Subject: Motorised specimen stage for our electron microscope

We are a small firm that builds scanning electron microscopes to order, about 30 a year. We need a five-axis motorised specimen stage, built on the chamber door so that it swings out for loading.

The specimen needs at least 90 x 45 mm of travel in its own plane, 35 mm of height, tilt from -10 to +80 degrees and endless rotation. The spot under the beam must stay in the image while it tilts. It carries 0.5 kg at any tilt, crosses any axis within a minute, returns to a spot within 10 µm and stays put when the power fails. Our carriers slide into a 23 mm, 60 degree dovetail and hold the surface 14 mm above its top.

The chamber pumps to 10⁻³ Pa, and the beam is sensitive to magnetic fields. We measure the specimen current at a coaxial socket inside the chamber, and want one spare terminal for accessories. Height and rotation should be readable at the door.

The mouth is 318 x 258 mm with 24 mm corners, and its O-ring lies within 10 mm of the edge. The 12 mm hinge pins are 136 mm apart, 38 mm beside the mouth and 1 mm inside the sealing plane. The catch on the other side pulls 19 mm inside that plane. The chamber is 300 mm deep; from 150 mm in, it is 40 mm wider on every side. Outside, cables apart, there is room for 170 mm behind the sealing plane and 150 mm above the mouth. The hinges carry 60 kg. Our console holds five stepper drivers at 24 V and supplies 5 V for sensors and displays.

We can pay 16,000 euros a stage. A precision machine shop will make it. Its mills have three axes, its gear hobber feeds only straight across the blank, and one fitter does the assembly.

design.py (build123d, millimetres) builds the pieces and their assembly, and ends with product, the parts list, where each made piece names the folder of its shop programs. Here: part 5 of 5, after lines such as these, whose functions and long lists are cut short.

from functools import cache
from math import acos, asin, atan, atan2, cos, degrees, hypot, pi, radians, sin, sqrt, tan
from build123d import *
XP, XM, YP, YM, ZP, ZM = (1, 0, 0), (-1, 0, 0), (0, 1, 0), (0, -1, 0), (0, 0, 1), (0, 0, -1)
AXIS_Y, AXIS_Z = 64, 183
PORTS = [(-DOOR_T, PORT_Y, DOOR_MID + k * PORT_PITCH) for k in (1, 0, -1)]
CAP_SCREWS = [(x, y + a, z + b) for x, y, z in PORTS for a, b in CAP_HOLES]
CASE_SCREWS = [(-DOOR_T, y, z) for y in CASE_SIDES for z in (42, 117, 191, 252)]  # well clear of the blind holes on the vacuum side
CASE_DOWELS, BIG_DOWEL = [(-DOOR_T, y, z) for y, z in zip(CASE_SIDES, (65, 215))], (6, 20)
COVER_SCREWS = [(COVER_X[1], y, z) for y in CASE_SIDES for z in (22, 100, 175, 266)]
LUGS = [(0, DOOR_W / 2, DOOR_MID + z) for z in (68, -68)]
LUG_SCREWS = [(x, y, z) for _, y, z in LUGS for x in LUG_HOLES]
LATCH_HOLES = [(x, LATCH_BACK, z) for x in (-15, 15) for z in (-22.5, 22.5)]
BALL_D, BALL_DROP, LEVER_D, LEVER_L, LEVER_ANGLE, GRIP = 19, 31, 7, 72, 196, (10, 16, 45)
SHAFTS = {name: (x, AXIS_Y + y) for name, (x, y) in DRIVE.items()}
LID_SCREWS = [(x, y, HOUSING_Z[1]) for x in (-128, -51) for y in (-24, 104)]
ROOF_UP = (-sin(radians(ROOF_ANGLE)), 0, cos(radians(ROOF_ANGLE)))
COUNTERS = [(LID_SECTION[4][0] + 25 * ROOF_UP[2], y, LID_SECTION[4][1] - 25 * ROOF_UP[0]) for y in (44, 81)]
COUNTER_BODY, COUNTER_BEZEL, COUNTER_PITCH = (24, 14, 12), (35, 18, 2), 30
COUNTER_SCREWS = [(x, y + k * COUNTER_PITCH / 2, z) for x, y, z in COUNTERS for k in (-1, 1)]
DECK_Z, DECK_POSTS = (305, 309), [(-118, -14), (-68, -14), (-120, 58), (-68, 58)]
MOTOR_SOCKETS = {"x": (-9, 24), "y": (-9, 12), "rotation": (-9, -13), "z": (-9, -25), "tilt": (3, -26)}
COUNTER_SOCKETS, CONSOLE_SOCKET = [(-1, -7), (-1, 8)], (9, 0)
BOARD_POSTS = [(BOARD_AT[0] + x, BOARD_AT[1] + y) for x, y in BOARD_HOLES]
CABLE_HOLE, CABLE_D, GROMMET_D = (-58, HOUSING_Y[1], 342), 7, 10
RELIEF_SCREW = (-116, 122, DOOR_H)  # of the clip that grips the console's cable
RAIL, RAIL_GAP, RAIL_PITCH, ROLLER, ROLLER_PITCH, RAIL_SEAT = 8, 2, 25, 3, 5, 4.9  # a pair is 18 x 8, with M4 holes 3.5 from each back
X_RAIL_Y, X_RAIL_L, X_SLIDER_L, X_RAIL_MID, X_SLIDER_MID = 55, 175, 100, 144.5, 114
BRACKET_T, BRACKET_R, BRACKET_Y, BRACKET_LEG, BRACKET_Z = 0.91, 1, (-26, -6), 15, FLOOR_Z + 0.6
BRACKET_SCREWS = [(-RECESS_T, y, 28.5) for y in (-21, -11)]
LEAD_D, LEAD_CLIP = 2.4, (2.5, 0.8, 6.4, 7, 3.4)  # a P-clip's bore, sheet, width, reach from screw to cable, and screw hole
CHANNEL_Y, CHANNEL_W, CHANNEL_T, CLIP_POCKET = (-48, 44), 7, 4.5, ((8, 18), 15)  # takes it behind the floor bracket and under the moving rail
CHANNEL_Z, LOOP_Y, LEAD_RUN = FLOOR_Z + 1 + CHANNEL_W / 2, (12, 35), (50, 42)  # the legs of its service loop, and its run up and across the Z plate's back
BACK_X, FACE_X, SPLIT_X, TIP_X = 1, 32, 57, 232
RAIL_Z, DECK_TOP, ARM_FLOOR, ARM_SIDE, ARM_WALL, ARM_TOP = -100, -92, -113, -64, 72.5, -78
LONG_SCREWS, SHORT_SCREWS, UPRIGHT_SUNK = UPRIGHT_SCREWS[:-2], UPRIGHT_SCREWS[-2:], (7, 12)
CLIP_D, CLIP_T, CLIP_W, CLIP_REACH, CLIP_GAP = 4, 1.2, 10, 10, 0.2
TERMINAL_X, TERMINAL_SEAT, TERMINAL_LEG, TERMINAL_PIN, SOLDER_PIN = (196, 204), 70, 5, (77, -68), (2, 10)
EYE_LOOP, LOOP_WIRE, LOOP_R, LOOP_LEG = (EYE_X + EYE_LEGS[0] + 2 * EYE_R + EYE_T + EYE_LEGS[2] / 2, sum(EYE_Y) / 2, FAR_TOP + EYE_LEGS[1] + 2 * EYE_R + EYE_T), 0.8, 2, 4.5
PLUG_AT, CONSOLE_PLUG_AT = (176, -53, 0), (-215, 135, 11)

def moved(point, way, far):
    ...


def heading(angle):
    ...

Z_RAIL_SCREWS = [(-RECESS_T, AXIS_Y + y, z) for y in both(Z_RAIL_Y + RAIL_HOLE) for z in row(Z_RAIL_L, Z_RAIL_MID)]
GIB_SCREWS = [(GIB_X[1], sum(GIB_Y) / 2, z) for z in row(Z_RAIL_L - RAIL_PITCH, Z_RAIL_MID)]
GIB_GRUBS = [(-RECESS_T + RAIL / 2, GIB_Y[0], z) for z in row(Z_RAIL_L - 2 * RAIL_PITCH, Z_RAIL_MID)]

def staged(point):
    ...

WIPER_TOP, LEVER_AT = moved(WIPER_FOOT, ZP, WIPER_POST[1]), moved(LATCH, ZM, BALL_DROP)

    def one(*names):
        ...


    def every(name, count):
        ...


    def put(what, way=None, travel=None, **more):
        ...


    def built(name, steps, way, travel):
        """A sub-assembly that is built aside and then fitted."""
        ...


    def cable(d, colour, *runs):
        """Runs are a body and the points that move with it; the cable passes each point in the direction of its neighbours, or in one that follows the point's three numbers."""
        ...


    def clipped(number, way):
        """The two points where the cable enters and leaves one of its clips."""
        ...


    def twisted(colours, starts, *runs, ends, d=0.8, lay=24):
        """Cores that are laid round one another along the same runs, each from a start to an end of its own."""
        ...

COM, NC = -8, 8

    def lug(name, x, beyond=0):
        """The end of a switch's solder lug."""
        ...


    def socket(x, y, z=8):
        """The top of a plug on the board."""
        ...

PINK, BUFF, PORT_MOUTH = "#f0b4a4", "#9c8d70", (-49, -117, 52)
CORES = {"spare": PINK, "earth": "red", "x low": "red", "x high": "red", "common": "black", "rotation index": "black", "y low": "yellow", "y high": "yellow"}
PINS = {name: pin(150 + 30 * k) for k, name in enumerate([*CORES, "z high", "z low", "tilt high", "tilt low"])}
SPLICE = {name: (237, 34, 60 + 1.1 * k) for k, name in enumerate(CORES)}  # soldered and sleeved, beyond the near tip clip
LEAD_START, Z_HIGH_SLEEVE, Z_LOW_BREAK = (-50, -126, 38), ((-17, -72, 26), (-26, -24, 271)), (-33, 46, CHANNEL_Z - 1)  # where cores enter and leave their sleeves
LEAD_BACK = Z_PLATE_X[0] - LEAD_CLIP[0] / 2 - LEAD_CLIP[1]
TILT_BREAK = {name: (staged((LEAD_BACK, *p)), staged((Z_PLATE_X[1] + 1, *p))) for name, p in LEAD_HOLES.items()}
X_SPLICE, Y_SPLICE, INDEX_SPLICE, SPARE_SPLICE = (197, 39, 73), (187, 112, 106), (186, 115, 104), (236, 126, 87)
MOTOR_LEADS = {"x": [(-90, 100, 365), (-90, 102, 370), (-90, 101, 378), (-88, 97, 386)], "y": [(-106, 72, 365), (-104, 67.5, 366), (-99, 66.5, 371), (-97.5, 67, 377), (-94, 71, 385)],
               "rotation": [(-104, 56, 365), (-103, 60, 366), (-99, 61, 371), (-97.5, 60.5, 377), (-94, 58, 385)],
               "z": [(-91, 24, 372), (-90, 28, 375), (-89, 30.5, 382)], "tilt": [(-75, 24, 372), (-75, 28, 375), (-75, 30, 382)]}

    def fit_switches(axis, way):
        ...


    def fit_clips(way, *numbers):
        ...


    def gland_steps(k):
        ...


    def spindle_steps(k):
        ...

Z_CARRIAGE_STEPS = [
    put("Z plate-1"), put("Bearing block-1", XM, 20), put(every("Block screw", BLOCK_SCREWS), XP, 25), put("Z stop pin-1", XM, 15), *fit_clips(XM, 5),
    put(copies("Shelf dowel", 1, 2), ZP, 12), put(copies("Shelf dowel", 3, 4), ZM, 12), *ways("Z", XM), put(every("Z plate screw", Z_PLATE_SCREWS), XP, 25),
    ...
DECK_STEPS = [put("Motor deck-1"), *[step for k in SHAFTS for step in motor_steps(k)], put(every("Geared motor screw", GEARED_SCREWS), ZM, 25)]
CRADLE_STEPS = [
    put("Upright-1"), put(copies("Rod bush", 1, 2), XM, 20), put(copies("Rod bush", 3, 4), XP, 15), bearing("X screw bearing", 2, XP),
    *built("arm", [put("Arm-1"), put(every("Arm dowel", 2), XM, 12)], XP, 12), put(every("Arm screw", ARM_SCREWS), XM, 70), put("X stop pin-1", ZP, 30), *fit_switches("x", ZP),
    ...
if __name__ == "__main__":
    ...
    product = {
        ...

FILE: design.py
        # Electrics. The console holds the supplies, the five stepper drivers, the joystick and the stop button, which cuts the drivers.
        # 24 V, 5 A from the console's drivers: each motor takes 0.67 A a phase through four cores of the blue cable (2 A a pin), J1 and J2 to J6, all keyed.
        # 5 V, 0.1 A from the console: the Z and rotation counters on J7 and J8, each with its step, direction and zero line.
        # 5 V, limited to 0.1 A, on an insulated common through the 12-pin feedthrough: eight limit switches and the table's index switch, each to a pin and a pulled-down input of its own.
        # All are normally closed and none returns through the frame, so a core that breaks or is pinched to the steel reads as a limit and stops the axis.
        # Z high has the red and black pair, which climbs in a red sleeve. Z low and the tilt switches share a four-core PTFE cable: it lies in a channel under the moving rail, stands
        # as a U of 23 mm between two clips in the slot behind the Z plate, where it rolls with Z, and is clipped up the plate's back to a hole beside each switch.
        # The bundle serves X (red), Y (yellow) and the index (black); its third red core earths the cradle, and its pink one feeds a spare terminal for specimen accessories.
        # In front of the X carriage its cores arch over the two hexagon rods, which stand out of the carriage at the inner end of X.
        # The specimen current goes from the holder through the wiper and the other pink lead to its plug on the chamber.
        "cables": [
            cable(1.5, "grey", ("door", socket(*CONSOLE_SOCKET), (-66, 65, 388.5), (-62.5, 65, 384.5), (-59.5, 65, 379), (-57.5, 65, 373), (-56.5, 72, 360), (-56.5, 88, 347), (-58, 99, 342))),  # its cores, laid flat
            cable(CABLE_D, "#5f93a8", ("door", (-58, 99, 342), (-58, 106, 342), (-60, 119, 338), (-66, 128, 322), (-82, 131, 306), (-102, 132, 295.3),
                                       *[moved(moved(RELIEF_SCREW, XP, a), (0, CLIP_REACH, CABLE_D / 2 + CLIP_T), 1) for a in (5, -5)], (-143, 134, 284),
                                       (-153, 135, 240), (-156, 135, 120), (-166, 135, 40), (-190, 135, 13), CONSOLE_PLUG_AT)),
            *[cable(1.6, "grey", ("door", *path, tuple((Vector(*path[-1][:2], 393) + Vector(socket(*MOTOR_SOCKETS[k]))) / 2), socket(*MOTOR_SOCKETS[k]))) for k, path in MOTOR_LEADS.items()],
            *[cable(1.2, "grey", ("door", moved(p, ROOF_UP, -COUNTER_BODY[2]), (-101, p[1], 374.5), (-98, p[1], 377), (-95, p[1], 383), (-90, p[1], 390.5), socket(x - 3, y, 14), socket(x, y)))
              for p, (x, y) in zip(COUNTERS, COUNTER_SOCKETS)],
            *twisted(CORES.values(), [PINS[k] for k in CORES], ("door", PORT_MOUTH, (-38, -114, 62), (-18, -112, 64), (-6, -95, 74), (-5, -80, 96), (-5, -77, 126), (-5, -62, 147), (-5, -36, 150), (13, -20, 136)),
                     ("cradle", (36, -18, 106), (56, -13, 85), (76, -3.3, 76), (88, -3.3, 76), (156, -4, 75), (222, -5, 75), (236, 1, 69), (236, 12, 64.5), (235.3, 22, 64), (235.5, 28, 64.5)), ends=SPLICE.values()),
            *twisted(("yellow", "yellow", "black", "black"), [SPLICE[k] for k in ("y high", "y low", "rotation index", "common")], ("cradle", (239, 40, 69), (241, 48, 73), (244, 75, 80), (249, 103, 86), (250, 115, 92), (244, 98, 96)),
                     ("x carriage", (228, 62, 91), (210, 51, 89), (200, 53, 94), (197, 66, 104), (197, 88, 108), (192, 108, 107)), ends=(lug("y high", COM), Y_SPLICE, INDEX_SPLICE, lug("y high", NC))),
            *twisted(("yellow", "black"), (Y_SPLICE, lug("y high", NC)), ("x carriage", (189, 108, 101), (191, 98, 106), (194, 82, 109), (198, 58, 109), (197, 32, 108), (190, 11, 104), (184, 7, 103)),
                     ends=(lug("y low", COM), lug("y low", NC))),
            *twisted(("black", "black"), (INDEX_SPLICE, lug("y high", NC)), ("x carriage", (181, 116, 100), (168, 116, 98.5), (150, 116, 98.5), (110, 116, 98.5), (82, 116, 98.5), (71, 112, 101), (68, 104, 106), (68, 92, 110), (68, 80, 112)),
                     ("y carriage", (68, 72, 119), (68, 73, 128), (73, 80, 134)), ends=(lug("rotation index", COM), lug("rotation index", NC))),
            *twisted(("red", "red", "black"), [SPLICE[k] for k in ("x high", "x low", "common")], ("cradle", (238, 39, 70), (230, 44, 73), (203, 42, 73)), ends=(lug("x high", COM), X_SPLICE, lug("x high", NC))),
            *twisted(("red", "black"), (X_SPLICE, lug("x high", NC)), ("cradle", (195, 31, 73), (188, 29, 73), (172, 29.5, 73), (120, 30, 73), (72, 29.5, 73), (58, 29.2, 74), (48, 32, 74), (47, 40, 73)),
                     ends=(lug("x low", COM), lug("x low", NC))),
            *twisted(("red", PINK), (SPLICE["earth"], SPLICE["spare"]), ("cradle", (237, 41, 63), (237, 48, 64), (240, 60, 61), (238, 88, 61), (235.3, 104, 63), (235.3, 116, 63), (239, 122, 74), (237, 123, 83)),
                     ends=(staged((TIP_X + 2, X_RAIL_Y, RAIL_Z + RAIL / 2)), SPARE_SPLICE)),
            cable(0.8, PINK, ("cradle", SPARE_SPLICE, (235, 131, 88.5), (234, 136, 92), (233.5, 139, 101), (228, 139.5, 108.5), (216, 139.5, 113), staged((TERMINAL_X[0] + 1 + SOLDER_PIN[1], *TERMINAL_PIN)))),
            *twisted(("red", "black"), (PINS["z high"], PINS["common"]), ("door", (-48, -120, 46), (-32, -134, 42), (-24, -148, 30), (-18, -140, 19), (-8, -120, 18), (-6, -98, 18.5), (-14, -78, 22)), ends=[Z_HIGH_SLEEVE[0]] * 2, d=0.7),
            cable(1.6, "red", ("door", Z_HIGH_SLEEVE[0], (-15, -63, 44), (-15, -103, 108), (-15, -113, 160), (-15, -100, 192), (-15, -50, 231), (-18, -35, 262), Z_HIGH_SLEEVE[1])),
            *[cable(0.7, colour, ("door", Z_HIGH_SLEEVE[1], moved(lug("z high", end), XP, 4.5), lug("z high", end))) for colour, end in (("red", NC), ("black", COM))],
            *[cable(0.8, "black", ("door", PINS[k], LEAD_START)) for k in ("z low", "tilt high", "tilt low", "common")],
            cable(LEAD_D, BUFF, ("door", LEAD_START, (-37, -126, 32), (-32, -122, 24), (-33.5, -108, 17.5, *YP), (-33.5, CHANNEL_Y[0], 19.5, *YP), (-37.5, BRACKET_Y[0] - 2, CHANNEL_Z, *YP),
                                          *clipped(1, YP), (*Z_LOW_BREAK, *YP))),
            *[cable(0.8, "black", ("door", (*Z_LOW_BREAK, *YP), (*lug("z low", end), *ZP))) for end in (COM, NC)],
            cable(LEAD_D, BUFF, ("door", (*Z_LOW_BREAK, *YP), (-33, AXIS_Y + 2, CHANNEL_Z - 1, *YP), *clipped(2, ZP), (-33, AXIS_Y + LOOP_Y[0], 68, *ZP)),
                  ("z carriage", (*staged((LEAD_BACK, sum(LOOP_Y) / 2, -88)), *YP), *clipped(3, ZM), (*staged((LEAD_BACK, (LOOP_Y[1] + LEAD_RUN[0]) / 2, -114.7)), *YP), (*staged((LEAD_BACK, LEAD_RUN[0], -107.2)), *ZP), *clipped(4, ZP), (*TILT_BREAK["tilt high"][0], *ZP))),
            cable(LEAD_D, BUFF, ("z carriage", (*TILT_BREAK["tilt high"][0], *ZP), *clipped(5, ZP), (*staged((LEAD_BACK, LEAD_RUN[0], LEAD_RUN[1] - 12)), *ZP),
                                          *clipped(6, YM), *clipped(7, YM), (*TILT_BREAK["tilt low"][0], *YM))),
            *[cable(0.8, "black", ("z carriage", *[(*p, *XP) for p in points], lug(name, end, 2), lug(name, end))) for name, points in TILT_BREAK.items() for end in (COM, NC)],
            cable(1, PINK, ("y carriage", staged(moved(WIPER_TOP, ZP, 2.3)), (143, 110, 154), (152, 117, 148)), ("x carriage", (165, 133, 144), (173, 141, 140), staged(moved(EYE_LOOP, ZP, 3.5)), (181, 126, 134), (198, 70, 124), (200, 26, 119)),
                  ("door", (198, -29, 89), (190, -50, 72), (180, -54, 44), moved(PLUG_AT, ZP, 17)))],
        "order": [
            put("Door-1"), put(every("Port seal", PORTS), XM, 10), put(one("Port cap", "Port blank", "Feedthrough cap"), XM, 10), put(every("Port screw", CAP_SCREWS), XM, 50),
            put("Feedthrough seal-1", XM, 50), put("Feedthrough-1", XM, 50),
            put(every("Hinge lug", LUGS), YP, 10), put(every("Hinge bush", LUGS), ZM, 20), put(every("Lug screw", LUG_SCREWS), YP, 45),
            put("Latch bracket-1", YM, 10), put(every("Latch screw", LATCH_HOLES), YM, 20), put("Latch hook-1", YM, 40), put("Wave washer-1", YM, 30), put("Latch shaft-1", ZM, 50),
            put("Hook pin-1", YM, 25), put("Latch lever-1", heading(LEVER_ANGLE), 15), put("Latch grip-1", heading(LEVER_ANGLE), 15),
            *fit_switches("z", XP), *built("z carriage", Z_CARRIAGE_STEPS, XP, 130), put(every("Z rail screw", Z_RAIL_SCREWS), XP, 45),
            *fit_clips(XP, 1, 2), put("Floor bracket-1", XP, 40), put(every("Bracket screw", BRACKET_SCREWS), XP, 45),
            put("Gib-1", XP, 40), put(every("Gib screw", GIB_SCREWS), XP, 45), put(every("Gib set screw", GIB_GRUBS), YM, 20),
            put(every("Case dowel", CASE_DOWELS), XM, 15), put("Case seal-1", XM, 70), put("Gear case-1", XM, 75), put(every("Case screw", CASE_SCREWS), XM, 90), *[step for k in SHAFTS for step in gland_steps(k)],
            put(one("Thrust bearing", "Thrust bearing shaft washer"), ZP, 15), *[step for k in SHAFTS for step in spindle_steps(k)],
            put("Thrust ring-1", ZP, 15), put("Top housing-1", ZP, 15), put(every("Deck post", DECK_POSTS), ZP, 80),
            put("Case seal-2", XM, 15), put("Case cover-1", XM, 15), put(every("Cover screw", COVER_SCREWS), XM, 20),
            *built("motor deck", DECK_STEPS, ZP, 80), put(every("Deck screw", DECK_POSTS), ZP, 80), put(every("Board post", BOARD_POSTS), ZP, 75),
            put("Junction board-1", ZP, 20), put(every("Board screw", BOARD_POSTS), ZP, 20), put("Cable grommet-1", YP, 10), put("Relief clip-1", ZP, 10), put("Relief screw-1", ZP, 12),
            *built("lid", [put("Lid-1"), put(every("Counter", COUNTERS), ROOF_UP, 15), put(every("Counter screw", COUNTER_SCREWS), ROOF_UP, 10)], ZP, 25), put(every("Lid screw", LID_SCREWS), ZP, 45),
            *built("cradle", CRADLE_STEPS, XP, 30), put(every("Upright screw", LONG_SCREWS) + every("Lower upright screw", SHORT_SCREWS), XP, 38),
            put(one("Console plug", "Specimen current plug"), ZP, 20)],
        "show": [
            {"move": {"x": 40, "y": 20, "z": -25}, "seconds": 1.4},
            {"move": {"tilt": 60, "rotation": 90}, "seconds": 1.6},
            {"move": {"x": -25, "y": -14, "rotation": 200}, "seconds": 1.4},
            {"move": {"x": 0, "y": 0, "z": 0, "tilt": 0, "rotation": 360}, "seconds": 1.8}],
        "spec": {"grams": 50000, "volts": 24}}
